**Kick-off: gorilla robot toy that launches cars**

A consumer toy brand wants a figure to sell alongside its 3-inch toy cars. We design it and a contract maker builds it, 60,000 a year. It is a gorilla robot for children from three years up. The child loads it and pushes its head down. The arms slam to the floor and launch the cars, with a roar and lit eyes.

What it must do:

- Take one car in each arm. The range is fixed: up to 76 mm long, 34 mm wide and 28 mm high, 25 to 40 g. One car comes in the box, and we design that too.
- Go off with one push on the head of no more than 25 N.
- Send each car onto the floor on its wheels, at 1 m/s or more.
- Stay ready while a child carries it about, and let go rather than break when an arm is pulled.
- Offer at least two standing poses. Ready and loaded, it must not topple on an 8 degree slope in either.
- Run on two AAA cells, 3 V. Shoppers must be able to try the sound and light in the open-fronted box.

Limits:

- Ready to play, it fits a space 360 mm high, 270 mm wide and 240 mm deep.
- No more than 1.1 kg with cells and car.
- It meets EN 71-1 and EN 62115. That includes 110 N pressed down on the head, a cell compartment that only a tool opens, and a screw that stays with its door. Small fingers will be near the moving arms.
- It is used indoors, on hard floors and carpet, and gets dropped and slapped.

This is a mass-market toy, so cost matters a great deal, in parts and in assembly time. It still has to look like a character and not a machine. Processes and suppliers are open.

---

**What the push has to do**

One push must free two arms, let them reach the floor and release each car only when its way is clear. The structural case is 110 N straight down on the head, which a child's slap will repeat. The other loads are small: each arm with its car weighs about 0.24 kg.

**Reaching the floor inside 360 mm**

The car needs a lane, so the arm is the lane. The upper arm is a covered trough sloping at 35 degrees. The forearm stands upright when ready and falls into line with it.

With a fixed shoulder, an elbow 171 mm up needs a forearm of 171 / sin 35 = 298 mm. Cocked upright, that stands about 460 mm high. So the shoulders turn too. The whole arm drops 27.6 degrees, and a 150 mm forearm with its fist reaches the floor. A stop at 28 degrees limits the shoulder.

The landed lane falls at 63 degrees, which would drive a car nose first into the floor. An arc of 120 mm radius runs from the forearm's floor over the fist and turns the car's path by about 41 degrees. The path leaves the fist about 22 degrees below level.

**Weight instead of a motor or a launching spring**

A motor would need gears, a clutch against children's hands and more from the cells. A launching spring would have to be loaded by a three-year-old. Running 160 mm down the landed lane, a car falls 160 × sin 63 = 143 mm. Without losses that gives √(2 × 9.81 × 0.143) = 1.7 m/s. I expect about 1.2 m/s after friction, so weight is enough.

**Holding the car back**

The forearm takes about 0.3 s to fall. A free car on a 35 degree slope covers up to ½ × 9.81 × sin 35 × 0.3² = 0.25 m in that time, and the elbow is only 67 mm away. It would arrive before its track.

Each lane therefore has a sprung see-saw gate whose paddle stands 7.5 mm above the floor. A cam rib inside the elbow barrel lowers it near the end of the fall and keeps it down.

The lane is 36 mm wide, about 35.5 mm between the forearm's walls. The bay is 78.5 mm long, and the lid's mouth is 30.6 mm high. On the ramp a car's roof rises into the hood of the forearm's window. A hood leaning in to 31 mm would jam a square van 34 mm wide, so its walls stand almost upright, 35.2 mm apart at the foot and 34.8 mm at the top. That leaves the van (34.8 - 34) / 2 = 0.4 mm on each side. Each floor starts a step below the one before, 0.4 mm at the elbow and 0.5 mm at the wrist, so wheels don't catch.

**One yoke, two rockers**

Separate catches for elbow and shoulder would need a linkage in each arm. Instead, one acetal rocker per arm does both jobs. Its teeth hold a steel pin in the forearm, and its horn hangs the arm on the torso. Two teeth give the forearm a choice of 12 or 20 degrees of lean.

The head is clamped to an acetal yoke with 10 mm of stroke. The yoke's ends pass through the shoulder bearings and press both rockers. The elbows let go after about 4 mm and the shoulders after about 5 mm.

The head spring gives 0.32 N/mm × 9 mm = 3 N at rest and 6 N at the bottom. Each rocker spring gives 6 N at rest and about 9 N at full turn. With levers, friction and the sound switch, I estimate 10 N to start and 20 N at the end.

Teeth and horn are raked by 30 and 13 degrees, so that a pull on the arm slips them. The price is holding margin. Without friction, the spring holds about 1.4 times the weight of a loaded arm.

**A slap on the head**

At the end of the stroke the yoke's crossbar lands on a shelf in the torso back. The contact is about 32 mm², so 110 N gives 3.4 MPa.

The shelf is 2.4 mm thick and 19 mm wide, and the load lands 33 mm from the back wall. Alone it would see 110 × 33 / 18.5 = 196 MPa, and ABS would break. A web down to a second shelf supports it to within 8 mm of the load, and two 8 mm ribs stand on it. The stress at the web's edge is then about 14 MPa. Beside the stem's slot it is higher: 110 × 2 / 8.4 = 26 MPa, where ABS yields at about 40.

**Standing up with its arms out**

Ready and loaded, the mass centre lies about 34 mm behind the toe tips and 180 mm up: atan(34 / 180) = 11 degrees. That leaves little for posing, so the hips have two clicks only 8 degrees apart.

Both legs share one hip axle with an acetal detent wheel. The upper body, about 0.65 kg with its centre 40 mm ahead of the axle, needs 0.26 N m upright. The pawl spring gives 40 N on 50 degree flanks at about 20 mm radius: 40 / tan 50 × 0.0195 = 0.65 N m before friction. Knees and ankles are rigid.

**Sound, light and cells**

Two AAA cells feed a resettable 0.5 A fuse, a slide switch and a sound board. The 8 ohm speaker draws at most 3 / 8 = 0.375 A, and the total with lamps is about 0.42 A. The speaker, tactile switch, lever switch and plug are catalogue parts.

The yoke presses the lever switch near the bottom of its stroke. The latest switch in its tolerance trips only 0.3 mm before the end, so a lazy push may launch in silence. Before release the yoke's pad must be made longer and springy, so that the switch trips before the elbows let go and the push stays within 25 N. To trip the latest switch after 3.5 mm instead of 9.7 mm, the pad must reach 6.2 mm lower and then give 6.2 mm. How a finger in that room can bend so far, push after push, has still to be worked out.

The chest badge is the shop button. Two sleeves land on the board after 0.8 mm, so a hard push bypasses the small switch.

No wire enters an arm or leg. Only the eye pair crosses a moving joint. It is wedged in a comb in the neck, with a slack loop below.

**Forty-four mouldings and one casting**

At 60,000 a year, and with this much shape, injection moulding suits every plastic piece. Shells are ABS with 1.8 mm walls, drafted and split so that most moulds open straight. Tracks, lids, forearms and fist fronts need side cores.

The yoke, rockers, gates, hip wheel and pawl are acetal. Lids, forearm windows, eyes, badge and car glazing are polycarbonate. The car body is die-cast zinc, for weight and feel.

Tracks, forearms, fists, lids and elbow caps are the same on both sides. Thighs, shoulder shells and shoulder flanges are handed, which costs extra moulds.

**Building it from the inside out**

1. Close the right leg, screw the left inner thigh to it through the hip wheel, then close the left leg.
2. Fit speaker, switches and shoulder flanges in the torso back, and set it on the legs.
3. Lay in the head with its yoke and spring, and screw on the cover.
4. Hold the torso front 55 mm off, plug in the harness and close six screws.
5. Put in the hip pawl and its spring from outside, so that 40 N never pushes on an open shell.
6. Build the arms on the closed torso, then hang each forearm on two elbow caps.
7. Fit the cells. Their door has a hook and one captive M2.5 screw in a brass insert.

Later, the owner opens only the cell door. The pressed pins at elbow and wrist are not made to come out again.

**Check against the brief**

The changes asked for below are not yet in the model, which also still has the stiff yoke pad.

- Cars of 76 × 34 × 28 mm, one per arm: met for cars whose ends stand at least 4 mm off the ground. A square van 34 mm wide right up to 28 mm has 0.4 mm on each side under the forearm's window, and is to be tried there. Missed for cars with lower ends: they would scrape on the ramp, and a gentler arc would send every car out steeper, so the buyer must say whether the range holds any before the moulds for the forearm's floor and the fist are ordered. The heaviest and lightest cars are to be tested. The boxed car's own weight isn't shown yet.
- Push of 25 N at most: estimated 20 N with the stiff pad, to be tested with the springy one.
- Roar and lit eyes with the launch: missed on a lazy push. Both joints of an arm are free after about 5 mm, and the latest switch trips only after 9.7 mm.
- 1 m/s, on the wheels: speed estimated at 1.2 m/s, to be tested. Landing on the wheels is missed on paper by the boxed car, and carpet makes it worse. Above asin(5.5 / 14) - atan(0.7 / 14) = 20 degrees its nose touches before its wheels. The path leaves at 22, and as the front wheels pass the ramp's end the car itself still points down by 22 + asin(24 / 115) = 34. The ramp must turn it further, or its nose sit higher.
- Stays ready when carried: to be tested. A sharp jolt can beat the 1.4 margin, so stiffer rocker springs must be worked out within the 25 N push.
- Lets go before breaking: raked for it, to be tested. Dry faces slip later than greased ones. Above a friction of tan 13 = 0.23, which dry acetal on ABS can reach, the horn locks, so it needs more rake.
- Two poses: met, by hip clicks at 0 and 8 degrees.
- 8 degree slope: estimated 11 degrees upright and 9 leaning, to be tested. The 9 needs a sum with both forearms on the second tooth, and longer toes if that falls short. Leaning, the fists also land with the elbows about 15 degrees short of straight. The gate may then stand 1.2 mm above the floor, under a car base at 3.3 mm.
- Two AAA cells, and a shop button for sound and light: met.
- Space: met, at 321 mm high, 239 wide and 198 deep upright, or about 217 deep leaning, with the lids shut.
- 1.1 kg: met on an estimate of 890 g.
- 110 N on the head: the shelf holds one press on paper, at 26 MPa of about 40. Fatigue at the slot's corners is still to be calculated. The whole path is to be tested, as are slaps and drops.
- Cell door: met, with a tool-driven captive screw.
- Fingers: a comb fills the elbow barrel under its rim. This and the rest of EN 71-1 and EN 62115 are to be tested.
- 60,000 a year: the processes suit it, but mould cavities and assembly hours must be planned to show it.
- Cost: not costed. The number of moulds and screws is the weak point. Parts and assembly time must be priced before moulds are ordered.
- A character, not a machine: the buyer has yet to judge the drawn figure.

design.py (build123d, millimetres) builds the pieces and their assembly, and ends with product, the parts list, where each made piece names the folder of its shop programs. Its other words: bodies: what moves as one, the first standing still; joins: how the copies of a body hold; joints: a tree, each at 0 in the pose drawn; stops: copies that meet at the end of a range; followers: pushed along until they touch; springs: their two ends; cables: drawn only; order: each copy with the way it comes from, and how far; show: about six seconds of the product at work; yearly: how many are made in a year; spec: the ratings, loads, sizes and flows of such a product; drives: what moves each axis. Part 1 of 4:

FILE: design.py
"""Gorilla Slam: a toy gorilla mech whose arms slam to the floor and launch cars when its head is pushed down."""

import functools
import math

from build123d import *


# Outlines are lists of corners (u, v), or (u, v, radius), on the two axes across the named one: X: y, z; Y: x, z; Z: x, y.
# Rows of a hull are (z, half width or front and back edge, height over the parting, fullness from 0.55, an ellipse, to 1).


def flipped(corners):
    return [(-u, *rest) for u, *rest in reversed(corners)]


def both(corners):
    """A whole outline from its right half."""
    return [*corners, *(c for c in flipped(corners) if c[0])]


def pair(corners):
    return [corners, flipped(corners)]


def shifted(corners, du, dv):
    return [(u + du, v + dv, *rest) for u, v, *rest in corners]


def rectangle(u0, u1, v0, v1, radius=0):
    return [(u0, v0, radius), (u1, v0, radius), (u1, v1, radius), (u0, v1, radius)]


def stripe(path, width):
    """The outline of a line of that width along a path."""
    spots = [Vector(*p) for p in path]
    ways = [(b - a).normalized() for a, b in zip(spots, spots[1:])]
    sides = [Vector(-a.Y - b.Y, a.X + b.X) * (width / 2 / (1 + a.dot(b))) for a, b in zip([ways[0], *ways], [*ways, ways[-1]])]
    return [(p.X, p.Y) for p in [p + s for p, s in zip(spots, sides)] + [p - s for p, s in zip(spots, sides)][::-1]]


# Mouldings
WALL = 1.8
RIB = 1.2
DRAFT = 1.2
PIN_DRAFT = 0.8
PLAY = 0.25
STANDING, HANGING = (Align.CENTER, Align.CENTER, Align.MIN), (Align.CENTER, Align.CENTER, Align.MAX)
SCREW_D, SCREW_HEAD_D, SCREW_HEAD_H = 2.6, 4.9, 2.15
SCREW_SHORT, SCREW_MIDDLE, SCREW_USUAL, SCREW_LONG = 6, 7, 8, 12
HUB_SCREW_D, HUB_SCREW_L, HUB_SCREW_HEAD, HUB_PILOT_D, HUB_CLEAR_D = 2, 5, (3.8, 1.65), 1.6, 2.3
PILOT_D, CLEAR_D, BOSS_D = 2.1, 2.9, 5.6
WELL_D, WELL_BORE, WELL_FLOOR, WELL_SOCKET = 8.2, 5.5, 1.6, 1.2
PIN_D, PIN_PRESS_D, PIN_RUN_D, PIN_KNURL = 2, 1.98, 2.25, 5  # steel pins, plain ones to ISO 2338

# Skeleton
LEG_X = 42
HIP_Z = 151
HIP_LEAN = 8  # no more, so that the cocked figure stays well behind its toes
SHOULDER_Z = 231
SHOULDER_BACK, SHOULDER_DROP = 1.5, 28  # from its catch: up to its stop, and down until the straight arm stands on its fist
ARM_X = 85
ELBOW_Y, ELBOW_Z = -90, 171
LANE_SLOPE = 35
LEAN_LEFT, LEAN_RIGHT = 12, 20  # the forearms stand on the hook's first and second tooth
ELBOW_BACK, ELBOW_DROP = 6, 90 + LANE_SLOPE - LEAN_LEFT  # from the first tooth: back to the shoulder, and down to its stop in line with the lane
HEAD_STROKE = 10
HEAD_PARTING = 6

# Shin and foot, about the leg's seam
SHIN_ROWS = [(15, -25.8, 29.5, 25.3, 0.85), (33, -28, 33, 30.5, 0.85), (49, -28.5, 33, 30.3, 0.85), (66, -27.5, 30, 28.3, 0.83), (85, -25.8, 24.4, 23.4, 0.8)]
KNEE_ROWS = [(78, -25, 17, 17, 0.8), (86, -29, 20, 21, 0.8), (95, -33.3, 21, 21.5, 0.78), (104, -33, 21, 20.5, 0.72), (114, -25.5, 20, 19, 0.7), (124, -17.5, 19, 17.5, 0.7)]
KNEE, KNEE_BARREL = (2, 97.5), [(14.4, 0), (13.6, 26), (10.6, 34)]
ANKLE, ANKLE_BARREL = (10, 33.5), [(15.4, 0), (14.4, 31), (10.6, 39.6)]
ANKLE_SADDLE, ANKLE_SADDLE_X = [(-4, 10), (24, 10), (21, 29), (-1, 29)], 32.4
SOLE_Z = 0.3
FOOT_SIDE = [(-44, SOLE_Z), (-44, 18.8), (-42, 20.8), (-26, 24.3), (22, 26), (44, 12.6), (44, SOLE_Z)]
FOOT_FRONT = both([(39.6, -5), (39.3, 4), (34, 17.5), (26.5, 23.5), (19, 34)])
FOOT_PLAN = both([(34.5, -50), (35.3, -43), (39.4, -18), (39.4, 8), (35, 34), (22, 50)])
TOE_SIDE = [(-65, 0), (-63, 10.6), (-43, 16.8), (-36, 16.8), (-36, SOLE_Z + 0.1)]
TOE_FRONT = both([(33.8, -5), (33, 5), (30, 12.5), (22, 19.5)])
TOE_PLAN = both([(22, -69), (33.2, -57), (33.8, -30)])
KNEECAP = both([(0, 85.4), (15.5, 85.8, 2), (18, 96, 6), (12, 103, 8), (0, 104)])
SHIN_PLATE = both([(0, 27), (5.4, 26.9), (6.8, 25.4), (25.5, 25.8), (26, 46), (17.6, 52), (16.9, 62), (22, 71), (17.6, 81.5), (0, 82)])
SHIN_BROW = both([(0, 43.4), (13, 45), (13, 46.6), (0, 47)])
SHIN_ARROW = both([(0, 50.4), (3.6, 54.2), (0, 54.6)])
FOOT_MARK = [(-38, 18.6), (-31, 22), (-31, 18.6)]
KNEE_STRIPE = both([(0, 85.7), (2.6, 85.8), (2.5, 95.3), (0, 96.6)])
KNEE_STUD = shifted(rectangle(-2.4, 2.4, -1.9, 1.9, 1.8), 10.4, 95.2)
SHIN_VENTS = [rectangle(-13, -8, z - 1.3, z + 1.3, 1) for z in (37.5, 44.5)]
BARREL_NOTCH_W, BARREL_NOTCH_AT, KNEE_NOTCHES, ANKLE_NOTCHES = 5, 115, 2, 4
FOOT_DIMPLES, FOOT_DIMPLE_D = [(y, 7.5) for y in (-40, -35.5, -31)], 2.6
INSTEP_TAB, INSTEP_TAB_W = [(-31.4, 22), (-30.2, 26.4), (-24, 27.4), (-24, 22)], 8
INSTEP_NOTCH = [(-46, 18.8), (-39.5, 20.5), (-39.5, 25), (-46, 25)]
INSTEP_NOTCH_W, TOE_GROOVE_W, GROOVE_DEEP = 6, 2.8, 0.7
SHIN_SCREWS = [(KNEE, -17), (ANKLE, -20), ((-30, 11.5), -20)]  # place and seat
SOLE = rectangle(-22, 22, -60, 34)
SOLE_FLANGE, SOLE_LEDGE, SOLE_RIBS = 1.6, SOLE_Z + WALL + 0.7, (-18, 26)
KNEE_CRADLE = [*(rectangle(-13, 17, z - 0.7, z + 0.7) for z in (89.8, 106.6)), rectangle(1.3, 2.7, 82, 90)]  # ribs that the knee's screw draws onto the thigh's tongue
KNEE_CRADLE_X, KNEE_BITE = 3, 0.02

# Thigh, about the same seam
THIGH_ROWS = [(112, -24, 24, 29.8, 0.72), (126, -23.2, 23.3, 28.7, 0.72), (140, -22, 22, 26.7, 0.72), (152, -20.6, 20.6, 23.5, 0.72), (161, -17.4, 17.4, 19, 0.74), (166.5, -12.7, 12.7, 15, 0.78), (170.6, -6.4, 6.4, 11, 0.8)]
THIGH_INSIDE = [(29.9, 0.72), (28.8, 0.76), (28, 0.85), (28, 0.92), (28, 0.94), (28, 0.95), (28, 0.95)]  # height and fullness of the inner half's rows
THIGH_HEM = [(-40, 100), (-40, 130), (-2, 114.5), (40, 119), (40, 100)]
PELVIS_WAY = [(-40, 113), (-7, 132.5), (40, 134.5), (40, 190), (-40, 190)]
THIGH_FACE = 23.1  # from the seam to the flat beside the pelvis
THIGH_PLATE = both([(0, 119), (12.6, 119.3), (9.6, 135), (0, 135.4)])
THIGH_GROOVE_W = 1.6
THIGH_TONGUE, THIGH_TONGUE_W, THIGH_TONGUE_WALL = [(-7, 88.5, 3), (11, 88.5, 3), (11, 124), (-7, 124)], 13, 2.6
THIGH_SCREWS, THIGH_SEAT = [(-10, 133), (11, 131)], -10
THIGH_RIBS = [(-5.8, (127.4, 127.4)), (9.8, (128, 126.2))]  # y, and the top in the outer and the inner half; they carry the tongue's walls on
JOURNAL_RIBS = [rectangle(-0.5, 0.5, 126, HIP_Z - 7.9), rectangle(-0.5, 0.5, HIP_Z + 7.9, 175), *pair(rectangle(7.9, 26, HIP_Z - 0.5, HIP_Z + 0.5))]
HIP_JOURNAL_D, HIP_WHEEL_T, HIP_SCREW_Y, HIP_PEG_R, HIP_PEG_D = 18, 4, 4, 6.4, 4.4
HIP_PEGS = (45, 135, 225, 315)
HIP_WHEEL_R, HIP_DETENT_R, HIP_NOTCH, HIP_FLANK, HIP_HORN_R, HIP_STOP_Y = 11.5, 20, 0.85, 50, 18.6, 6.6
PAWL_W, PAWL_TIP_W, PAWL_FACE, PAWL_END, PAWL_SOCKET_WALL = 11.4, 0.4, 20.8, 31.5, 1.4
PAWL_SPRING, PAWL_FLOOR = dict(wire=1.1, outer=8.2, active_coils=4.5, free_length=15, fitted_length=10.6), 33  # 40 N, for about 1 N m at the hips
PAWL_SPRING_Y = PAWL_FLOOR - PAWL_SPRING["fitted_length"]
PAWL_CAP, PAWL_CAP_T, PAWL_SCREWS = rectangle(-14, 14, HIP_Z - 8.6, HIP_Z + 8.6, 4), 3.2, [(-10, HIP_Z), (10, HIP_Z)]

# Torso
CHEST_ROWS = [(195, 42.5, 25, 0.62), (203, 48.5, 35, 0.62), (212, 53.5, 41.5, 0.63), (223, 55.3, 45.5, 0.65), (235, 54.8, 45.5, 0.68), (246.5, 47, 41, 0.79)]
BACK_ROWS = [(z, half, min(deep, 29), 0.72) for z, half, deep, _ in CHEST_ROWS]
WAIST_ROWS = [(161, 38.5, 28, 0.62), (176, 40.5, 30, 0.62), (188, 39.8, 29, 0.62), (204, 43, 30, 0.62)]
WAIST_Z = 171.5
SKIRT_CUT = both([(0, 150), (41, 150), (41, 172.4), (18, 165), (0, 165)])
WAIST_PAD = [(30, 173), (40, 173), (46.2, 179), (46.2, 189), (42, 193.5), (41.8, 199), (30, 199)]
WAIST_PAD_PLAN = both([(36, -15), (44.5, -9), (48, 0), (44.5, 9), (36, 15)])
SHOULDER_BLOCK = [(0, [(31.6, 211), (57.4, 211), (57.4, 258), (55, 260.4), (38, 265.4), (31.6, 265.4)]),
                  (21, [(32, 212), (57.2, 212), (57.2, 249), (54.6, 251.1), (38, 255.1), (32, 255.1)]),
                  (30, [(32.2, 218), (50, 218), (50, 240), (48.6, 242), (38, 246), (32.2, 246)])]
COLLAR = [(0, [(31.2, 240), (39.4, 240), (39.4, 265), (35.6, 276.2), (31.2, 276.6)]),
          (10, [(31.4, 240.2), (39.2, 240.2), (39.2, 264.2), (35.5, 274), (31.4, 274.6)]),
          (28, [(31.8, 240.6), (38.6, 240.6), (38.6, 254), (36.8, 257.8), (31.8, 258.1)])]
SHOULDER_VENTS = [[(42.6, 255.4), (49, 253.8), (49, 259.6), (42.6, 261.4)], [(49.8, 253.6), (53.8, 252.4), (53.8, 258), (49.8, 259.2)]]
SHOULDER_STUD, SHOULDER_STUD_D, SHOULDER_STUD_Y = (50.6, 241.4), 5.8, -30.8
COLLAR_BAND, COLLAR_BAND_Y = [(32, 254), (38.3, 254), (36.8, 257.2), (32, 257.2)], -28.9
COLLAR_PANEL = [(35.7, 260.6), (37.6, 259.8), (38, 264.6), (35.9, 271)]
SIDE_POST = [(51, 213), (56.8, 213), (56.8, 235), (51, 235)]
SIDE_LUGS = [[(49, z - 3), (57.2, z - 3), (57.2, z + 3), (49, z + 3)] for z in (215.5, 233)]
PELVIS_W = 18.4
PELVIS = both([(13.3, 137), (PELVIS_W, 140.3), (PELVIS_W, 207)])
PELVIS_SIDE = [(-13, 130), (-15, 137.3), (-31, 150), (-35.5, 164), (-38, 176), (-39, 201), (-36, 214), (24, 214), (30, 176), (30, 146), (15, 137.2), (13, 130)]
PELVIS_PLAN = both([(9, -41.5), (19.5, -33), (24, 0), (19.5, 26), (10, 33)])
BELLY_SHIELD = both([(8, 173.5, 3), (11.4, 177, 4), (16.8, 198, 5), (12, 204.4, 4), (0, 205.2)])
BELLY_DIMPLES, DIMPLE_D = [(-10.3, -39.4, 200), (10.3, -39.4, 200), (0, -38.9, 185.2)], 4.6
CROTCH_PLATE = both([(6.4, 152.2), (9, 161.8), (14, 163.3), (17.4, 169.8), (17.4, 200), (12.6, 205.8), (0, 206.3)])
CHEST_PLATE = [(0.9, 245.3), (26.6, 245.3), (33.6, 238.3), (34, 235), (30, 233), (29.6, 228), (14, 224.6), (0.9, 224.6)]
CHEST_WING = [(30.4, 245.3), (37.3, 238), (44, 241.6), (47.6, 239), (44.6, 245.3)]
CHEST_STRAP = [(25.6, 245), (31.6, 245), (39, 237.6), (33, 235.6)]
CHEST_BUCKLE = [(29, 228.8), (39.6, 231.6), (47.6, 238.2), (44.2, 242.4), (37, 239.2), (32.2, 236.6), (28.6, 234.2)]
CHEST_BAND = [(0.9, 207.3), (12, 205.8), (33, 203.6), (43, 208), (50.4, 215), (51, 237), (41, 230), (30.6, 227.4), (14, 224.2), (0.9, 224.2)]
CHEST_RIBS, CHEST_RIB = (19.9, 25.4, 30.6), rectangle(-1.7, 1.7, 211.5, 221.3)
CHEST_SLOTS, CHEST_SLOT = (38.6, 42.7), rectangle(-1.1, 1.1, 214, 224)
WAIST_BANDS = [[(17, 186), (34.5, 192.3)], [(17, 190.6), (31, 195.4)], [(17, 172.6), (28.3, 175.6)]]
BADGE = both([(0, 220.2), (1.6, 221.1), (12, 220.8), (13.6, 218.6), (16.6, 218.6), (9.7, 242.3)])
BADGE_BODY = both([(15.3, 221.4), (9.4, 242)])
BADGE_SEAT = both([(18.4, 217.2), (10.8, 243.6)])
BADGE_FACE = both([(8.7, 227.6), (8.3, 241.2)])
BADGE_MARK = both([(0, 228.6), (6.2, 235.3)])
BADGE_Y, BADGE_SHOULDER_Y, BADGE_FLANGE_Y, BADGE_Z, BADGE_PLAY = -50, -46.3, -39.2, 229, 0.4
BADGE_TRAVEL, BADGE_SLEEVE = 0.8, (6.3, 8.7)  # two sleeves slide on the board's bosses and land round its screws
BADGE_LAMP_X = 8
NECK_OPENING = both([(30.5, -37.4, 9), (31.2, 0), (31.2, HEAD_PARTING), (31.1, 21.8, 7)])  # at least 1 mm clear of the neck all round
NECK_BACK = 14.5
PACK, PACK_Y = rectangle(-41, 41, 172.4, 243, 6), 35
TORSO_SCREWS = [((s * x, z), seat) for x, z, seat in ((46, 250.5, -6), (46, 216.5, -11), (10, 166.5, -20)) for s in (1, -1)]
SHOULDER_JOURNAL_D, SHOULDER_WALL_X, SHOULDER_PAD_X, SHOULDER_PAD_D = 27, 55.3, 57.5, 37  # the torso's wall runs between flange and pad
SHOULDER_CATCH_R, SHOULDER_CATCH_END, SHOULDER_CATCH_X = (13.9, 16.8), 170, 63.9  # angles about the shoulder count from the lane's direction
SHOULDER_STOP_R, SHOULDER_STOP, SHOULDER_STOP_X = (13.9, 20.4), ([(8, 1), (32, 1.5)], [(8, 7.8), (32, 7.3)]), 59.8  # its lower and upper edge, from the shoulder's middle
FLANGE_RIBS = (216.5, 247)  # keep the flange in the wall until its screws are in
HIP_STOP_Z = (165.8, 168.2)

# Release, cells and electrics
YOKE_T, YOKE_Z, YOKE_BAR, YOKE_REACH, YOKE_PIN_D = 3.6, 236, 8, 64.4, 3.6
YOKE_STEM, YOKE_TAIL, YOKE_COLLAR = 10, 7, 15
YOKE_RIB_W, YOKE_RIB_Y, YOKE_RIB_TOP = 2.2, 6.1, 244
YOKE_GUIDE, YOKE_GUIDE_PLAY = rectangle(34.6, 35.8, 226, 241), 0.15  # on each side, before and behind the crossbar
SHELF_TOP, SHELF_LOW, SHELF_T, SHELF_W, SHELF_RIB_H = YOKE_Z - YOKE_BAR / 2 - HEAD_STROKE, 188, 2.4, 8.5, 8
HEAD_SPRING, HEAD_SPRING_Y = dict(wire=0.7, outer=11.4, active_coils=6, free_length=38.5, fitted_length=29.5), 1.5
COVER_Y = -YOKE_T / 2 - PLAY
COVER = [(-16.5, 183.5, 3), (18, 183.5, 3), (18, 207), (38, 207, 2), (38, 221.5, 2), (-16.5, 221.5, 2)]
COVER_SCREWS = [((13.4, 200), 8), ((-11.4, 194.2), 18)]
TRIGGER_AT, TRIGGER_PAD, TRIGGER_PRESSED = (27, 213.3), (29, 35.6), 7.7  # the switch trips with its lever 8 to 9.6 over its holes
BAY_X, BAY_W, BAY_Z, BAY_L, BAY_Y = 23, 23, 182.4, 49.5, 22.5  # for two IEC LR03 (AAA) cells
CELL_D, CELL_L, CELL_PITCH, CELL_Y = 10.3, 44.3, 11.2, 27.75
CONTACT_T, CONTACT_W, CONTACT_TAB, CONTACT_TAIL, CONTACT_BARB, CONTACT_PIP = 0.4, 9, 3, 5, 1.1, 0.8
DOOR, DOOR_T, DOOR_SCREW_Z = rectangle(BAY_X - 13.5, BAY_X + 13.5, 174.5, 238, 2.5), 1.6, 177.9
DOOR_HOOK_W, DOOR_SLIDE = 8, 1.6
DOOR_SCREW_D, DOOR_SCREW_L, DOOR_POCKET = 2.5, 10, 4.8  # the pocket lets the retainer travel out with the screw
DOOR_INSERT_D, DOOR_INSERT_L, DOOR_INSERT_Y = 3.5, 4, PACK_Y - DOOR_POCKET  # M2.5 heat-set insert, drawn at the size of the hole that it asks for
RETAINER_D, RETAINER_T = 5, 0.5  # a nylon washer that grips the thread behind the door, and keeps the screw in it
SPEAKER_AT, SPEAKER_SEAT, SPEAKER_SCREWS = (-21.6, 212), PACK_Y - WALL - 1, 17.7
CLAMP_Y = 26.5
GRILLE = [(-9, 5.5), (-5.4, 9), (-1.8, 10.3), (1.8, 10.3), (5.4, 9), (9, 5.5)]
BOARD_T, BOARD_CORNER, LEAD_HOLE_D = 1.6, 2, 0.8
SWITCH_AT, SWITCH_BOARD_Y, SWITCH_BOARD = (-26, 182.5), 27.2, (25, 12)
SWITCH_SCREW_X, SWITCH_PEG_X, SWITCH_PEG_D, SWITCH_LEG_HOLE_D = 8.8, -9.5, 2, 1.3
SWITCH_PADS = [(x, 4) for x in (-4.5, -1.5, 2, 5)]  # plus and minus from the cells, plus and minus to the plug
SOUND_BOARD_Y, SOUND_BOARD_Z, SOUND_BOARD, SOUND_SCREWS = -30, 220, (52, 27), [(-21.5, 6), (21.5, 6)]
WIRE_D = 1
PLUG_AT, PLUG_WAYS, PLUG_PITCH, PLUG_H = (0, -9), 8, 2, 8  # PH series, 2 mm pitch

# Neck and head; heights of rows count from the head's parting
NECK_ROWS = [(245, 30.1, 40.3, 0.92), (253, 30, 38.7, 0.9), (261, 29.5, 33.7, 0.84), (269, 27.5, 28, 0.78)]
NECK_APRON = both([(0, 246.3), (28.2, 246.3), (27.9, 262), (10.6, 259.9), (8, 253.6), (0, 253.4)])
NECK_PAD = [(19, 247.4), (27, 247.4), (26.3, 256.6), (16.2, 256.2), (18, 252)]
NECK_HOLLOW = [(12.8, 247.6), (17.8, 247.6), (16.8, 251.8), (15.4, 254.6), (12.8, 252.6)]
NECK_NOTCH = both([(8, 263.2), (11.2, 267.6)])
NECK_MARK = both([(0, 254.8), (3.3, 259.2)])
NECK_SCREWS, NECK_SEAT, NECK_RIB = [(11, 255), (-11, 255)], -15, rectangle(-0.6, 0.6, 246.4, 261)
SKULL_ROWS = [(269.2, 25.5, 27, 0.75), (279, 26.6, 32, 0.75), (290, 26.4, 35, 0.75), (300, 25.4, 36.5, 0.75), (308, 23, 36, 0.78), (314, 20.6, 33, 0.8), (317.6, 18.6, 27.5, 0.82)]
NAPE_ROWS = [(266.2, 28.9, 14.8, 0.7), (278, 27.3, 17.4, 0.7), (289.5, 26.4, 19.2, 0.7), (300, 25.4, 20, 0.7), (308, 23, 19.7, 0.7), (314, 20.6, 18.1, 0.7), (317.6, 18.6, 15.1, 0.7)]
BROW_Z = 305.2
JAW_PLAN = [(260, 28.8, 54, 0.57), (300, 28.2, 53, 0.55)]
JAW_ARCH = both([(30, 269), (29.5, 279, 6), (20.5, 290, 20), (12.5, 295, 20), (0, 296.6)])
CHIN_SIDE = [(20, 262), (-12.5, 262), (-53, 291), (-53, 310), (20, 310)]
CHIN_MARK, CHIN_DIMPLE = both([(14, 272), (0, 284.6)]), rectangle(-1.4, 1.4, 274.2, 278.2, 1.2)
MOUTH = both([(8.2, 288), (10, 289.2), (7, 294.2)])
MUZZLE_ROWS = [(289, 18, 48, 0.56), (296, 15, 48.5, 0.58), (301, 9.5, 43, 0.6)]
NOSE = [(-26, both([(9.4, 298.2), (8.4, 301.3), (5.4, BROW_Z - 0.2)])), (-37, both([(9, 298.5), (7.8, 301.2), (5.1, BROW_Z - 0.5)])), (-45, both([(8.2, 298.8), (7.2, 300.9), (6, 302)]))]
NOSE_ROOM = [(-20, both([(6.8, 296), (6.6, 300.6), (3.6, 303.4)])), (-31.5, both([(6.5, 296.4), (6.3, 300.6), (3.5, 303.1)])),
             (-32.5, both([(6.3, 299.7), (6.2, 300.6), (3.4, 303)])), (-41, both([(5.2, 299.9), (5.1, 300.5), (4, 301.6)]))]
NOSTRILS = both([(5.6, 298), (4.4, 300.6)])
EYE_SOCKET = [(6, 304), (9.6, 301), (18, 302), (19.6, 306), (8, 307)]
CHEEK_HOLLOW = [(10.4, 300), (18.6, 301), (21.4, 290.4), (17.4, 293.4)]
TUSK, TUSK_Y = [(12.4, 291.4), (15.2, 291.4), (14.2, 295.2), (13, 295.4)], -41.5
HOSE = [((22.6, 285), -26), ((24.2, 282.2), -22.5), ((25.7, 279.4), -18.5), ((27, 276.4), -14)]
HOSE_D = 3.8  # the cheek hoses are rows of beads that draw out of the mould
EAR_Z, EAR = 292.4, [(8.6, 18), (7.2, 27), (5.4, 30.4)]
EYE = [(6.3, 304.4), (9.1, 302.6), (14.9, 303.3), (16.5, 305.4), (14.3, 307.5), (8.6, 307.2)]
EYE_PLAN = both([(0, -33), (9, -31.5), (19, -26.5), (19, 0)])
HELMET_EDGE = both([(0, BROW_Z - 0.5), (18.2, BROW_Z - 0.5), (21, 296.8), (22.8, 296.8), (40, 321), (40, 340), (0, 340)])
BROW = [(2, -34.6, 304.6, 307.2, 309), (4.3, -37, 304.6, 308.6, 312), (7.4, -36, 306.6, 308.2, 310.8),
        (17.4, -30.5, 307.6, 310.2, 314), (21.6, -25, 299, 303.5, 311), (24, -18, 296.4, 298, 307.8)]  # x, and y of the ridge; z of its foot, ridge and top
CREST_ROWS = [(314, 17.5, 31, 0.7), (318, 14.2, 27.5, 0.7), (321, 10.3, 21, 0.7)]
HELMET_FIN = [(15, 318.6), (19.7, 318.8), (24, 309), (19, 309)]
FACE_SCREWS, FACE_SEAT = [(14, 282), (-14, 282)], -14
HELMET_SCREW, HELMET_SEAT = (0, 312), -12
HEAD_WEBS = [rectangle(-0.5, 0.5, 260, 308.6), rectangle(-7.8, 7.8, 254.5, 255.5), *pair(rectangle(12, 13, 258.1, 278.9))]  # lead a slap on the head into the yoke
FACE_WEB = rectangle(13.5, 14.5, 268, 279.8)  # under the bosses of the face's screws
SEAM_RIB = [(17.5, 305), (23, 305), (23, 295.4), (19.6, 295.4), (17.6, 301)]
WIRE_NOTCH, WIRE_GRIP = rectangle(-3.5, 3.5, 265, 273), (3.5, -9, 251)
LENS_Y, LENS, LENS_SCREW_Z, LENS_SPACER = -20.4, rectangle(-17.2, 17.2, 298, 308.2, 2), 301, 3
EYE_BOARD, EYE_BOARD_Z, EYE_LED_X, EYE_PADS = (33, 11), 302.3, 11.5, [(-8.5, -3.4), (-6, -3.4)]

# Upper arm: x from the lane's middle, y up the lane from the elbow, z above its floor
LANE_W, LANE_WALL, LANE_END = 18, 14.7, 147.9  # half width, for 3-inch cars
TRACK_WALL = 1.9
SHELL_W, SHELL_CHAMFER = 27, 21
DECK = LANE_WALL + 0.5 + WALL
SHELL_SIDE = [(37.4, DECK), (150.3, DECK), (150.3, -14), (141, -26), (62, -26), (27.6, -11.5), (26.6, -8.6)]
SHELL_CHEEK = [(37.8, DECK - 0.6), (148.5, DECK - 0.6), (148.5, -12), (138, -21.5), (63, -21.5), (30, -9.5), (28.2, -6.3)]
SHELL_SCREWS, SHELL_SEAT = [(76.5, -18.1), (140.5, -12), (101, -18.6)], -14
CHIN = [(17.7, -7.5), (16.9, -9.3), (30, -12.4), (30, -9.9)]  # shuts the gap to the elbow's barrel
SHELL_PANEL = [(70, -15, 2), (132, -15, 2), (142, -7, 2), (142, 10, 2), (52, 10, 2), (46, -4, 2)]
KEY_SCREW_Y, KEY_H, KEY_FLOOR, YOKE_SLOT = 9.4, 12, 2, rectangle(-3.6, 3.6, -7.4, 7.4, 3)
FLANGE_D, FLANGE_T, FLANGE_BOSS_H = 35, 2.4, 6.6
LID_HINGE, LID_KNUCKLE_D, LID_KNUCKLE_X, LID_OPEN = (153.5, 16), 5.6, (20, 28.4), 135  # open, the lid stands past centre
LID_FRONT = both([(26.8, 5), (26.4, 20.4), (18.2, 32.8)])
LID_SIDE = [(81, DECK + 0.1), (92, 33), (145, 34), (150, 26), (150.2, DECK + 0.1)]
LID_CREST = [(124, 30), (131, 38), (141, 38), (145, 30)]
LID_CREST_W, LID_WALL, LID_LUG_X, LID_HEEL, LID_PIN = 13, 1.6, (15.7, 19.7), 7, 50
HOOK_PIVOT, HOOK_X, HOOK_POST_D, HOOK_TAIL_END, HOOK_DEEP = (48, -5), (21.3, 24.3), 4.6, 114, 8
HOOK_BITE, HOOK_RAKE = 0.9, 30
HORN_FACE = [(97.5, 5.8), (97.3, 10.6)]  # where the rocker hangs on the torso's catch, 13 degrees off square to its pivot
HOOK_SPRING, HOOK_SPRING_AT = dict(wire=0.5, outer=5.8, active_coils=8, free_length=25, fitted_length=13.5), (22.1, 86, -19.5)  # 6 N
GATE_PIVOT, GATE_T, GATE_AXLE_D, GATE_AXLE_X, GATE_Y, GATE_RISE, GATE_W = (32, -4.7), 3.4, 3.4, 8, 67.5, 7.5, 5
GATE_TURN, GATE_FINGER, GATE_WAY = 21, rectangle(10, 32, -4.5, -2.1), 2.2  # the finger as it lies with the gate open
GATE_CAM = rectangle(-RIB / 2, RIB / 2, -18, -12)  # a rib in the forearm's barrel: it lifts the finger clear even when the figure leans, and lands with its elbows bent
GATE_SPRING, GATE_SEAT, GATE_SPRING_TILT = dict(wire=0.3, outer=4.6, active_coils=7, free_length=12.2, fitted_length=9.5), (43.2, -15.9), -23
EAR_R, EAR_X, STUB_D, EAR_BOSS_D, EAR_BOSS_X, EAR_FLAT = 9, 20.6, 14, 9, 25.5, 3.3
GUARD_R, GUARD_FRONT, GUARD_FINS, TIE = 16.1, -10, (2.8, 8.2, 13.4), rectangle(1.45, 4.4, -11.2, -1)  # a comb that fills the barrel, and keeps fingers from under its rim; the gate's cam passes under its tie
SILL_Z, TRACK_FOOT, TRACK_GUSSETS, TRACK_LEDGE_Y = -7.5, rectangle(30, 32.4, -10, -1), ((17.6, 19.6), (5.4, 7)), 144
TRACK_LUGS, TRACK_LUG_L, TRACK_LUG_X = (36, 138), 4.4, SHELL_W - WALL - PLAY  # they centre the track between the shells' walls
HOOK_GUIDES, HOOK_GUIDE_W, HOOK_GUIDE_X = (TRACK_LUGS[0], HOOK_PIVOT[0], 78), 1.4, HOOK_X[0] - 0.3  # ribs on the track, beside the rocker's shank, hub and tail

# Forearm: origin on the elbow's axis, z toward the fist, y toward the lane's roof
FOREARM_W, FOREARM_FRONT, FOREARM_BACK, WRIST_Z = 28, -20.5, 27, 97
FOREARM_PLAN = both([(18.5, FOREARM_FRONT), (35, -7.6), (35, 60)])
FOREARM_FLANKS = both([(FOREARM_W - 0.9, FOREARM_BACK - 60), (FOREARM_W + 0.3, FOREARM_BACK + 20)])
FOREARM_SIDE = [(-25, 5.3), (-17, 5), (0, -3), (FOREARM_BACK, 12), (FOREARM_BACK, 120), (-5, 120), (-5, WRIST_Z), (-25, WRIST_Z - 0.4)]
FOREARM_ROOM = [(-25, 7.2), (0, 6.4), (0, -20), (30, -20), (30, 114.7), (-3.2, 114), (-3.2, WRIST_Z - WALL), (-25, WRIST_Z - WALL - 0.5)]
FIST_WAY = both([(17.75, FOREARM_FRONT + WALL), (21.7, -15.6), (22.45, 40)])
CUFF_TOP = [(21, 117), (61, 111), (61, 175), (21, 175)]
BARREL_R, BARREL_GROOVE_X = 18.4, 11.2
CUFF_Y, CUFF_Z, CUFF_X = -5, 116, 21.8
FOREARM_RIBS = [[(15.8, 70.9), (13.4, 63.7), (29.5, 62.7), (29.5, 69.5)], *([(13.8, z + 5.8), (13.8, z - 0.3), (29.5, z - 1.3), (29.5, z + 4.8)] for z in (56.8, 50.1, 43.4)),
                [(14, 42.3), (14.2, 38.5), (18.2, 35.6), (29.5, 33.7), (29.5, 41.3)]]
FOREARM_RIB_H = 1.7
FOREARM_WAIST, FOREARM_WAIST_DEEP = [(18.6, 79), (10.4, 69.4), (10.4, 38), (18.6, 25.5), (21, 38), (31, 38), (31, 66.5), (21, 66.5)], 0.5
CUFF_STUD, CUFF_STUD_D = (3, 100), 8.6
FOREARM_SLOTS, FOREARM_SLOT = (76.9, 89.4), rectangle(-10.7, 10.7, -2, 2, 1.9)
FOREARM_MARK = both([(3.8, 16.2), (0, 22.2)])
CHEEK = [(22, 13), (30.4, 13), (34.2, 18), (34.2, 40), (30.8, 43.8), (22, 43.8)]
CHEEK_SIDE = [(-14, 21.2), (3, 19.9), (11, 16.6), (21, 9.8), (40, 9), (40, 60), (-14, 60)]
CHEEK_PLAN = both([(26, -11.5), (35, -6.5), (35, 60)])
CATCH, CATCH_X, CATCH_PIN, CATCH_PIN_X, CATCH_RIB_W = (15, 28), 25.2, 12, 33.4, 4.8
WRIST, WRIST_PIN, FIST_OPEN = (-12, 95), 55, 26
HUBS, HUB_R, HUB_X, HUB_WELL_D = [(-2, 134), (24, 129.8)], 12.7, 25.8, 13
HUB_FACES, HUB_BOSSES = (32, 29.8), (27.3, 26.9)  # x of the front and the rear hub's face, and of the boss under it
HUB_EAR_T, HUB_PLATE_X, HUB_FLOOR, HUB_RIM, HUB_TAB_W, CUFF_CELL_Z = 2.8, 22.4, 1.2, 1.2, 4, 105  # the forearm carries the hubs on two ears inside their plates
CAP_R, CAP_X, CAP_FACE_R, CAP_DIMPLE_R = 19, (28.2, 34.6), 15, 11
INSERT_FLOOR, INSERT_END, INSERT_T, WINDOW_Y = [(-0.4, 1.2), (-1.6, 62)], 95.6, 1.6, 26.9
INSERT_SCREWS, INSERT_WALL_Z, WINDOW_Z, WINDOW_W, WINDOW_SCREW, WINDOW_HOOD = (24, 52), (34, 114), (56, 98), 25.8, (22.2, 78), (17.4, 12.5)
FIST_W = 21.4
FIST_FACE = both([(FIST_W, 80), (FIST_W, 146), (16, 153.5), (16, 165)])
FIST_SIDE = [(-17, 97.8), (-14.6, 127.6), (-16.3, 130), (-17.9, 136, 18), (-16, 142.4), (-11.5, 148.3, 11), (0, 149.8), (12, 150), (12, 97.2)]
FIST_PLAN = both([(17.5, -19), (22.5, -13), (22.5, 20)])
FIST_SEAM, FIST_RIM_Z, FIST_TONGUE_Z = [(-9.2, 96.2), (-1.6, 149.6)], 146, 141
RAMP_R, RAMP_STEP, RAMP_END = 120, 0.5, 141  # one arc from the insert's straight floor over the fist, a step down at the wrist
FIST_SHIELD = both([(12.5, 101.2), (15.5, 114.7), (11.4, 125.9)])
FIST_BADGE = [both([(4.5, 104.6), (0, 114)]), *pair([(10, 103.6), (6.2, 108.6), (5, 117), (3, 117), (3.6, 108.2), (5.6, 105.4)])]
FIST_BAR = [both([(7, 130.3), (7, 138)]), *pair([(7.6, 130.3), (12.3, 130.3), (11.6, 138), (7.6, 138)])]
FIST_STUD = shifted(rectangle(-2, 2, -2, 2, 1.9), 15.3, 136.1)
FINGER_GROOVES, FINGER_Z = (-10.4, 0, 10.4), 142.6
FIST_WINDOW = rectangle(-15.6, -11.6, 98.4, 101.2)
FIST_INNER_LUG_X = (8.6, 10.2)  # with the outer lug it ends the spring's pocket
FIST_WALL, FIST_KNUCKLE_X, FIST_KNUCKLE_R, FIST_TAIL_W, FIST_SCREW_Z, FIST_SEAT = 1.7, 16.1, 2.8, 17.7, 136, -7.6
FIST_SPRING_WIRE, FIST_SPRING_R, FIST_SPRING_TURNS, FIST_SPRING_LEG, FIST_SPRING_X = 0.7, 1.75, 5, 28, -15.1

# The car: its nose toward -y, its wheels on z = 0
CAR_L, CAR_W, CAR_SILL, CAR_WALL = 76, 16.5, 4.8, 1.2
CAR_PLAN = rectangle(-CAR_W, CAR_W, -CAR_L / 2, CAR_L / 2, 6)
CAR_SIDE = [(-42, 0), (-40, 9.7, 2), (-27, 14.8, 30), (-10, 15.8), (26, 16.4, 30), (41, 14.6, 2), (42, 0)]
CAR_FRONT = both([(19.5, -2), (17.5, 10.7, 3), (14, 17.2, 3)])
CABIN = [(CAR_SILL, rectangle(-11.6, 11.6, -16.4, 20, 4)), (13.6, rectangle(-11.4, 11.4, -16.1, 19.7, 4)), (14, rectangle(-11.2, 11.2, -15, 18.6, 4)),
         (16.6, rectangle(-11.1, 11.1, -14.9, 18.5, 4)), (22, rectangle(-8.8, 8.8, -3, 10, 3))]
CAR_AXLES, CAR_WHEEL_D, CAR_WHEEL_X, CAR_AXLE_D, CAR_AXLE_L, CAR_AXLE_KNURL = (-24, 24), 11, (11.7, 16.3), 1.5, 30, 3
CAR_SCREWS, CAR_SEAT, CAR_AXLE_PLAY = (-30.2, 30.2), 7.2, 0.4

# Bought units, to their catalogue sizes
SPEAKER_D = 28  # outside diameter
SPEAKER_H = 5  # depth over all
SPEAKER_RIM = 2  # width of the gasket on the rim
SPEAKER_RIM_H = 0.6  # gasket thickness
SPEAKER_TRAY = 2.6  # basket depth, rim to floor
SPEAKER_FLOOR = 22  # diameter of the basket's floor
SPEAKER_CUP = 13.5  # magnet cup diameter
SPEAKER_VENT = 2.2  # vents in the floor
TACT_SWITCH_W = 6  # body, both ways
TACT_SWITCH_H = 5  # height of the button's top over the board
TACT_SWITCH_HB = 3.5  # height of the body over the board
TACT_SWITCH_BUTTON = 3.5  # button diameter
TACT_SWITCH_PX = 8  # terminals apart along x, middle of hole or pad
TACT_SWITCH_PY = 4.5  # terminals apart along y
TACT_SWITCH_LEG = 0.7  # terminal width
TACT_SWITCH_SPAN = 9  # width over the terminals
TRIGGER_HX = -8.6  # lever's hinge along x
TRIGGER_HY = 7.6  # lever's hinge above the mounting holes
TRIGGER_REACH = 16  # lever's length from its hinge
TRIGGER_LIFT = 12.5  # lever's slope at rest
TRIGGER_WIDE = 3.6  # lever width
TRIGGER_L = 19.8  # case length
TRIGGER_H = 10.2  # case height
TRIGGER_T = 6.4  # case thickness
TRIGGER_BELOW = 2.9  # mounting holes above the case's foot
TRIGGER_PITCH = 9.5  # between the mounting holes
TRIGGER_HOLE = 2.35  # mounting hole
TRIGGER_PX = -2.5  # plunger from the middle, along x
TRIGGER_PD = 2  # plunger diameter
TRIGGER_TX = [-8, 0.8, 8]  # terminals along x
TRIGGER_TERM_W = 3.2  # terminal width
TRIGGER_TERM_L = 6.4  # terminal length
TRIGGER_TERM_T = 0.5  # terminal thickness
TRIGGER_EYE = 1.6  # hole in the terminal
SLIDE_SWITCH_L = 8.6  # body length along the travel
SLIDE_SWITCH_W = 4.4  # body width
SLIDE_SWITCH_H = 4.5  # body height, along the lever
SLIDE_SWITCH_LEVER = 5  # how far the lever stands out
SLIDE_SWITCH_LEVER_X = 2  # lever size along the travel
SLIDE_SWITCH_LEVER_Y = 1.5  # lever size across
SLIDE_SWITCH_TRAVEL = 2  # travel from one position to the next
SLIDE_SWITCH_PINS = [[-2, 0], [0, 0], [2, 0]]  # pins' places on the board, x and y
SLIDE_SWITCH_PEGS = [-4.1, 4.1]  # x of the frame's solder legs
SLIDE_SWITCH_PIN = 0.6  # pin width


def point(axis, u, v, at):
    return Vector(*{"X": (at, u, v), "Y": (u, at, v), "Z": (u, v, at)}[axis])


def swung(corner, angle, about=(0, 0)):
    u, v, *rest = corner
    c, s = math.cos(math.radians(angle)), math.sin(math.radians(angle))
    return (about[0] + u * c - v * s, about[1] + u * s + v * c, *rest)


def polar(radius, angle):
    return swung((radius, 0), angle)


def neighbours(corners):
    """Each corner with its radius and the directions of the edges that come and go."""
    spots = [Vector(c[0], c[1]) for c in corners]
    for i, corner in enumerate(corners):
        come, go = spots[i] - spots[i - 1], spots[(i + 1) % len(spots)] - spots[i]
        yield spots[i], corner[2] if len(corner) > 2 else 0, come.normalized(), go.normalized()


def inset(corners, by):
    """The outline moved inward."""
    hand = math.copysign(1, sum(a[0] * b[1] - a[1] * b[0] for a, b in zip(corners, [*corners[1:], corners[0]])))
    moved = []
    for spot, radius, come, go in neighbours(corners):
        spot += Vector(-come.Y - go.Y, come.X + go.X) * (hand * by / (1 + come.dot(go)))
        convex = math.copysign(1, come.cross(go).Z * hand)
        moved.append((spot.X, spot.Y, radius and max(radius - convex * by, 0.3)))
    return moved


def edges_of(axis, corners, at):
    runs = []
    for spot, radius, come, go in neighbours(corners):
        half = math.acos(max(-1, min(1, come.dot(go)))) / 2
        reach = radius * math.tan(half)
        run = [spot - come * reach, spot + (go - come).normalized() * (radius / math.cos(half) - radius), spot + go * reach] if radius else [spot]
        runs.append([point(axis, p.X, p.Y, at) for p in run])
    edges = []
    for run, following in zip(runs, [*runs[1:], runs[0]]):
        if len(run) == 3:
            edges.append(Edge.make_three_point_arc(*run))
        edges.append(Edge.make_line(run[-1], following[0]))
    return edges


def sketch(axis, corners, at):
    """An outline as a face across an axis."""
    return Face(Wire(edges_of(axis, corners, at)))


def faceted(axis, rows):
    """A ruled loft through outlines: rows of (place along the axis, outline)."""
    return Solid.make_loft([sketch(axis, corners, at).outer_wire() for at, corners in rows], ruled=True)


def prism(axis, corners, start, end, draft=DRAFT):
    """An outline extruded from start to end, narrowing by the draft."""
    if not draft:
        return Solid.extrude(sketch(axis, corners, start), point(axis, 0, 0, end - start))
    return faceted(axis, [(start, corners), (end, inset(corners, abs(end - start) * math.tan(math.radians(draft))))])


def slab(axis, corners, half):
    """A plate about its parting, drafted both ways."""
    smaller = inset(corners, taper(half, DRAFT))
    return faceted(axis, [(-half, smaller), (0, corners), (half, smaller)])


def rod(axis, centre, d, half):
    """A rod about its parting, drafted both ways, with lead-ins."""
    r = d / 2 - taper(half)
    return turned(axis, centre, [(0, -half), (r - 0.4, -half), (r, 0.4 - half), (d / 2, 0), (r, half - 0.4), (r - 0.4, half), (0, half)])


def turned(axis, centre, profile):
    """A revolve about a line along the axis: corners of (radius, place along the axis). The seam lies aslant, off every parting."""
    spots = [point(axis, *swung((r, 0), 37, centre), at) for r, at in profile]
    return Solid.revolve(Face(Wire.make_polygon(spots)), 360, Axis(point(axis, *centre, 0), point(axis, 0, 0, 1)))


def taper(length, draft=PIN_DRAFT):
    return abs(length) * math.tan(math.radians(draft))


def post(axis, centre, d, start, end, draft=PIN_DRAFT):
    """A round post or core pin, d across at its start."""
    return turned(axis, centre, [(0, start), (d / 2, start), (d / 2 - taper(end - start, draft), end), (0, end)])


def boss(axis, centre, top, root, bore=PILOT_D, d=BOSS_D):
    """A screw boss, cored to its root, with a lead-in."""
    lead, grow = math.copysign(0.4, root - top), taper(root - top)
    return turned(axis, centre, [(bore / 2 + 0.3, top), (d / 2, top), (d / 2 + grow, root), (bore / 2 - grow, root), (bore / 2, top + lead)])


def well(axis, centre, seat, root):
    """The tube of a screw well, whose socket takes the boss at seat."""
    return post(axis, centre, WELL_D, seat - math.copysign(WELL_SOCKET, root - seat), root, -DRAFT)


def well_hole(axis, centre, seat, mouth, socket=True):
    way = math.copysign(1, mouth - seat)
    floor, bore = seat + way * WELL_FLOOR, WELL_BORE / 2
    mouth_of_socket = [(0, seat - way * (WELL_SOCKET + 0.1)), (BOSS_D / 2 + 0.3, seat - way * (WELL_SOCKET + 0.1)), (BOSS_D / 2 + 0.1, seat)]
    start = [*mouth_of_socket, (CLEAR_D / 2, seat)] if socket else [(0, seat - way), (CLEAR_D / 2, seat - way)]
    return turned(axis, centre, [*start, (CLEAR_D / 2, floor), (bore, floor), (bore + taper(mouth - floor, DRAFT), mouth), (0, mouth)])


def rib(axis, corners, tip, root):
    """A rib with that outline at its tip, growing toward its root."""
    return prism(axis, corners, tip, root, -PIN_DRAFT)

def hull(pull, rows, wall=0.0, side=1, parting=0.0, ruled=False):
    """A smooth half body on one side of its parting. With wall: the room inside it (or, negative, a skin over it), which runs 1 past the parting."""
    rows = [r if len(r) == 5 else (r[0], -r[1], *r[1:]) for r in rows]
    last, sections = len(rows) - 1, []
    for i, (z, u0, u1, high, full) in enumerate(rows):
        before, after = rows[max(i - 1, 0)], rows[min(i + 1, last)]
        inward = [wall * min(math.hypot(1, (after[k] - before[k]) / (after[0] - before[0])), 2) for k in (1, 2, 3)]
        u0, u1, high, low = u0 + inward[0], u1 - inward[1], high - inward[2], -1.0 * (wall > 0)
        end, middle, tilt = (i == 0) - (i == last), (u0 + u1) / 2, (rows[0][0] + rows[last][0] - 2 * z) / (rows[last][0] - rows[0][0])
        knee = low + full * (high - low)
        lean = taper(knee - low, 1.7)
        flanks = [[(u, low), (u + s * lean, knee), (middle + (u - middle) * full, high), (middle, high)] for u, s in ((u0, 1), (u1, -1))]
        curves = [[point(pull, u, z + end * wall + tilt * h * taper(1, DRAFT), parting + side * h) for u, h in flank] for flank in flanks]
        sections.append(Wire([Edge.make_bezier(*curves[0]), Edge.make_bezier(*curves[1][::-1]), Edge.make_line(curves[1][0], curves[0][0])]))
    return Solid.make_loft(sections, ruled=ruled)


def carved(wall, pull, outline, parting, far, *views):
    """A half body cut out from two or three sides: its drafted outline along the pull, and (axis, outline) for each other view. With wall: its room."""
    past = math.copysign(wall > 0, far - parting)
    body = prism(pull, inset(outline, wall), parting - past, far)
    for axis, corners in views:
        body = common(body, prism(axis, inset(corners, wall), -400, 400, 0))
    return body


def one(shape):
    return Compound(shape) if isinstance(shape, list) else shape


def union(shapes):
    return one(shapes[0].fuse(*shapes[1:])) if shapes[1:] else shapes[0]


def less(shape, tools):
    return one(shape.cut(*tools))


def common(shape, other):
    return Compound(one(shape.intersect(other)).solids())


def draped(body, corners):
    """Points along each edge of an outline, laid on the front of a body that is the same left and right."""
    def laid(p):
        hits = body.find_intersection_points(Axis((abs(p.X) + 0.01, -200, p.Z), (0, 1, 0)))
        return Vector(p.X, min(hit.Y for hit, _ in hits), p.Z)
    return [[laid(edge @ (k / 3)) for k in range(4)] for edge in edges_of("Y", corners, 0)]


def bevelled(body, skin, corners, bevel):
    """A tool along Y whose wall slopes from an outline on the body to a smaller one on a second skin."""
    foot, top = draped(body, corners), draped(skin, inset(corners, bevel))
    rings = [[[p + (q - p) * t for p, q in zip(a, b)] for a, b in zip(foot, top)] for t in (-0.3, 1.3)]
    depths = [p.Y for ring in rings for edge in ring for p in edge]
    ends = [max(depths) + 2, min(depths) - 3][::1 if skin.volume > body.volume else -1]
    caps = [[[Vector(p.X, y, p.Z) for p in edge] for edge in ring] for ring, y in zip(rings, ends)]
    return Solid.make_loft([Wire([Edge.make_spline(edge, parameters=[0, 1, 2, 3]) for edge in ring]) for ring in (caps[0], *rings, caps[1])], ruled=True)


def raised(body, skin, outlines, bevel):
    """Bevelled pads that stand up to a second skin over the body."""
    return [s for corners in outlines for s in common(bevelled(body, skin, corners, bevel), skin).solids()]


def sunk(body, floor, outlines, bevel):
    """Tools for bevelled recesses that go down to a second skin under the surface."""
    return [less(bevelled(body, floor, corners, bevel), [floor]).solids().sort_by(SortBy.VOLUME)[-1] for corners in outlines]


def beyond(shapes, axis, parting, side):
    """What stands out over the parting of a half shell that lies on that side."""
    air = prism(axis, rectangle(-400, 400, -400, 400), parting, parting - side * 100, 0)
    return [s for shape in shapes if (part := shape.intersect(air)) for s in one(part).solids()]


def with_mirror(shapes):
    return [*shapes, *(s.mirror(Plane.YZ) for s in shapes)]


def in_lane(y, z):
    """A place of the figure in the upper arm's coordinates: up the lane from the elbow, and above its floor."""
    return swung((y - ELBOW_Y, z - ELBOW_Z), -LANE_SLOPE)


def aimed(origin, direction):
    return Location(Plane(origin, z_dir=direction))


def barrel(centre, profile, wall=0.0, crown=0.0):
    """A boss along X with a coned end; with wall, its room."""
    (r0, x0), (r1, x1), (r2, x2) = profile
    start = x0 - (wall > 0)
    return turned("X", centre, [(0, start), (r0 - wall, start), (r1 - wall, x1 - wall / 4), (r2 - wall * 0.7, x2 - wall), *((r, x2 - wall + crown) for r in (1, 0))])


def shin_bodies(wall):
    knee = less(hull("X", KNEE_ROWS, wall), [prism("X", shifted(THIGH_HEM[1:4], 0, -wall * 1.1 - 0.8) + [(40, 140), (-40, 140)], 40, -2, PIN_DRAFT)])
    foot = carved(wall, "X", FOOT_SIDE, 0, 45, ("Y", FOOT_FRONT), ("Z", FOOT_PLAN))
    toe = carved(wall, "X", TOE_SIDE, 0, 45, ("Y", TOE_FRONT), ("Z", TOE_PLAN))
    return [hull("X", SHIN_ROWS, wall), knee, foot, toe, barrel(KNEE, KNEE_BARREL, wall), barrel(ANKLE, ANKLE_BARREL, wall), prism("X", inset(ANKLE_SADDLE, wall), -(wall > 0), ANKLE_SADDLE_X - wall)]


def barrel_notches(centre, profile, count):
    """Shallow notches round a barrel's coned end."""
    (_, _), (r1, x1), (r2, x2) = profile
    outlines = [[swung(corner, BARREL_NOTCH_AT + 360 / count * k, centre) for corner in rectangle(r2 - 0.2, r1 + 1, -BARREL_NOTCH_W / 2, BARREL_NOTCH_W / 2)] for k in range(count)]
    return [less(prism("X", corners, x2 + 0.5, x1 + 2.5, 3), [barrel(centre, profile, GROOVE_DEEP)]) for corners in outlines]


@functools.cache
def shin_skin():
    shin, knee = [hull("X", SHIN_ROWS, -by) for by in (0, 0.8, 1.5)], [hull("X", KNEE_ROWS, -by) for by in (0, 1, 1.6, 1.25)]
    toe = shifted(TOE_SIDE[:1], -0.6, -3) + TOE_SIDE[1:4] + shifted(TOE_SIDE[4:], 0, -3)
    toe_groove = less(prism("X", rectangle(-70, -44.2, -0.5, 25), -1, TOE_GROOVE_W, 0), [faceted("X", [(-2, inset(toe, GROOVE_DEEP + 0.2)), (1.2, inset(toe, GROOVE_DEEP)), (TOE_GROOVE_W + 0.2, inset(toe, -0.1))])])
    mark = less(prism("X", FOOT_MARK, 36, 24), [prism("Y", inset(FOOT_FRONT, GROOVE_DEEP), -50, 0, 0)])
    dimples = [less(post("X", at, FOOT_DIMPLE_D + 1, 41, 33, 5), [carved(GROOVE_DEEP, "X", FOOT_SIDE, 0, 45, ("Y", FOOT_FRONT), ("Z", FOOT_PLAN))]) for at in FOOT_DIMPLES]
    vents = [less(prism("X", corners, 31, 26, 3), [hull("X", SHIN_ROWS, GROOVE_DEEP)]) for corners in SHIN_VENTS]
    with BuildPart() as skin:
        add(shin_bodies(0))
        add([*raised(shin[0], shin[1], [SHIN_PLATE], 1), *raised(knee[0], knee[1], [KNEECAP], 1.2)])
        add([*raised(shin[1], shin[2], [SHIN_BROW, SHIN_ARROW], 0.5), *raised(knee[1], knee[2], [KNEE_STRIPE], 0.6), *raised(knee[1], knee[3], [KNEE_STUD], 1.3)])
        add(prism("X", INSTEP_TAB, 0, INSTEP_TAB_W, 4))
        add([toe_groove, mark, prism("X", INSTEP_NOTCH, -1, INSTEP_NOTCH_W), *dimples, *vents], mode=Mode.SUBTRACT)
        add([*barrel_notches(KNEE, KNEE_BARREL, KNEE_NOTCHES), *barrel_notches(ANKLE, ANKLE_BARREL, ANKLE_NOTCHES)], mode=Mode.SUBTRACT)
    return skin.part


def shin_half(fittings, holes):
    """The half on +X. The sole lies in its window, under two ribs, and the thigh's tongue is wedged in the knee's cradle."""
    sole_top = SOLE_LEDGE + WALL + 0.1
    ribs = [rib("X", rectangle(y - RIB / 2, y + RIB / 2, sole_top + 0.4, sole_top + 7), 0.3, 45) for y in SOLE_RIBS]
    tongue = prism("X", inset(THIGH_TONGUE, KNEE_BITE), 0, THIGH_TONGUE_W - KNEE_BITE, PIN_DRAFT)
    ribs += [less(rib("X", corners, KNEE_CRADLE_X, 35), [tongue]) for corners in KNEE_CRADLE]
    window = prism("X", rectangle(SOLE[0][1] - PLAY - 0.2, SOLE[2][1] + PLAY + 0.2, -2, SOLE_Z + WALL + 1), -1, SOLE[1][0] + PLAY, PIN_DRAFT)
    slot = prism("X", inset(shifted(THIGH_TONGUE, 0, 12), -0.15), -0.5, THIGH_TONGUE_W + PLAY, PIN_DRAFT)
    with BuildPart() as half:
        add(shin_skin())
        add(less(union(shin_bodies(WALL)), [*ribs, *fittings]), mode=Mode.SUBTRACT)
        if standing := beyond(fittings, "X", 0, 1):
            add(standing)
        add([window, common(slot, prism("Z", rectangle(-5, 30, -20, 20), 108, 130, 0)), *holes], mode=Mode.SUBTRACT)
    return half.part


def make_shin_with_wells():
    with BuildPart() as shin:
        add(shin_half([well("X", at, seat, 45) for at, seat in SHIN_SCREWS], [well_hole("X", at, seat, 45) for at, seat in SHIN_SCREWS]))
    return shin.part


def make_shin_with_bosses():
    with BuildPart() as shin:
        add(shin_half([boss("X", at, -seat, 42) for at, seat in SHIN_SCREWS], []).mirror(Plane.YZ))
    return shin.part


def make_sole():
    with BuildPart() as sole:
        extrude(sketch("Z", SOLE, SOLE_LEDGE), amount=SOLE_LEDGE, dir=(0, 0, -1), taper=DRAFT)
        extrude(sketch("Z", inset(SOLE, -SOLE_FLANGE), SOLE_LEDGE), amount=WALL, dir=(0, 0, 1))
        extrude(sketch("Z", inset(SOLE, WALL), SOLE_LEDGE + WALL), amount=SOLE_LEDGE, dir=(0, 0, -1), taper=DRAFT, mode=Mode.SUBTRACT)
    return sole.part


def thigh_rows(inner):
    return [(*row[:3], *inside) for row, inside in zip(THIGH_ROWS, THIGH_INSIDE)] if inner else THIGH_ROWS


def thigh_bodies(wall, inner):
    """The half on +X: the thigh above its hem, the tongue that goes into the knee and, on the inner half, the hip's journal."""
    cuts = [prism("X", shifted(THIGH_HEM, 0, wall * 1.1), -2, 40, -PIN_DRAFT)]
    tongue_wall = wall and THIGH_TONGUE_WALL
    bodies = [prism("X", inset(THIGH_TONGUE, tongue_wall), -(wall > 0), THIGH_TONGUE_W - tongue_wall, PIN_DRAFT)]
    if inner:
        cuts.append(prism("X", inset(PELVIS_WAY, -wall), THIGH_FACE - wall, 40, -DRAFT))
        bodies.append(post("X", (0, HIP_Z), HIP_JOURNAL_D - 2 * wall, THIGH_FACE - 5, LEG_X - HIP_WHEEL_T / 2 - wall, DRAFT if wall else PIN_DRAFT))
    return [less(hull("X", thigh_rows(inner), wall), cuts), *bodies]


@functools.cache
def thigh_skin(inner):
    rows = thigh_rows(inner)
    plates = raised(hull("X", rows), hull("X", rows, -1), [THIGH_PLATE], 1.1)
    cuts = [one(hull("X", rows, by).intersect(Plane.YZ.offset(x))).face().outer_wire() for by, x in ((GROOVE_DEEP + 0.3, -0.3), (-0.2, THIGH_GROOVE_W + 0.1))]
    groove = less(prism("X", rectangle(-30, 30, 120, 175), -0.2, THIGH_GROOVE_W, 0), [Solid.make_loft(cuts, ruled=True)])
    with BuildPart() as skin:
        add(thigh_bodies(0, inner))
        add([less(plate, [prism("X", shifted(THIGH_HEM, 0, 0.3), -2, 40, -PIN_DRAFT)]) for plate in plates])
        add(groove, mode=Mode.SUBTRACT)
    return skin.part


def thigh_half(inner, fittings, holes):
    ribs = [rectangle(y - RIB / 2, y + RIB / 2, THIGH_ROWS[0][0], tops[inner]) for y, tops in THIGH_RIBS]
    ribs = [rib("X", outline, 0.3, 35) for outline in ribs + JOURNAL_RIBS * inner]
    with BuildPart() as half:
        add(thigh_skin(inner))
        add(less(union(thigh_bodies(WALL, inner)), [*ribs, *fittings]), mode=Mode.SUBTRACT)
        if standing := beyond(fittings, "X", 0, 1):
            add(standing)
        add([post("X", KNEE, WELL_D + 1.6, THIGH_TONGUE_W - 3, THIGH_TONGUE_W + 1, 0), *holes], mode=Mode.SUBTRACT)
    return half.part


@functools.cache
def make_thigh_outer_left():
    with BuildPart() as thigh:
        add(thigh_half(False, [well("X", at, THIGH_SEAT, 35) for at in THIGH_SCREWS], [well_hole("X", at, THIGH_SEAT, 35) for at in THIGH_SCREWS]))
    return thigh.part


def make_thigh_outer_right():
    with BuildPart() as thigh:
        add(make_thigh_outer_left().mirror(Plane.YZ))
    return thigh.part
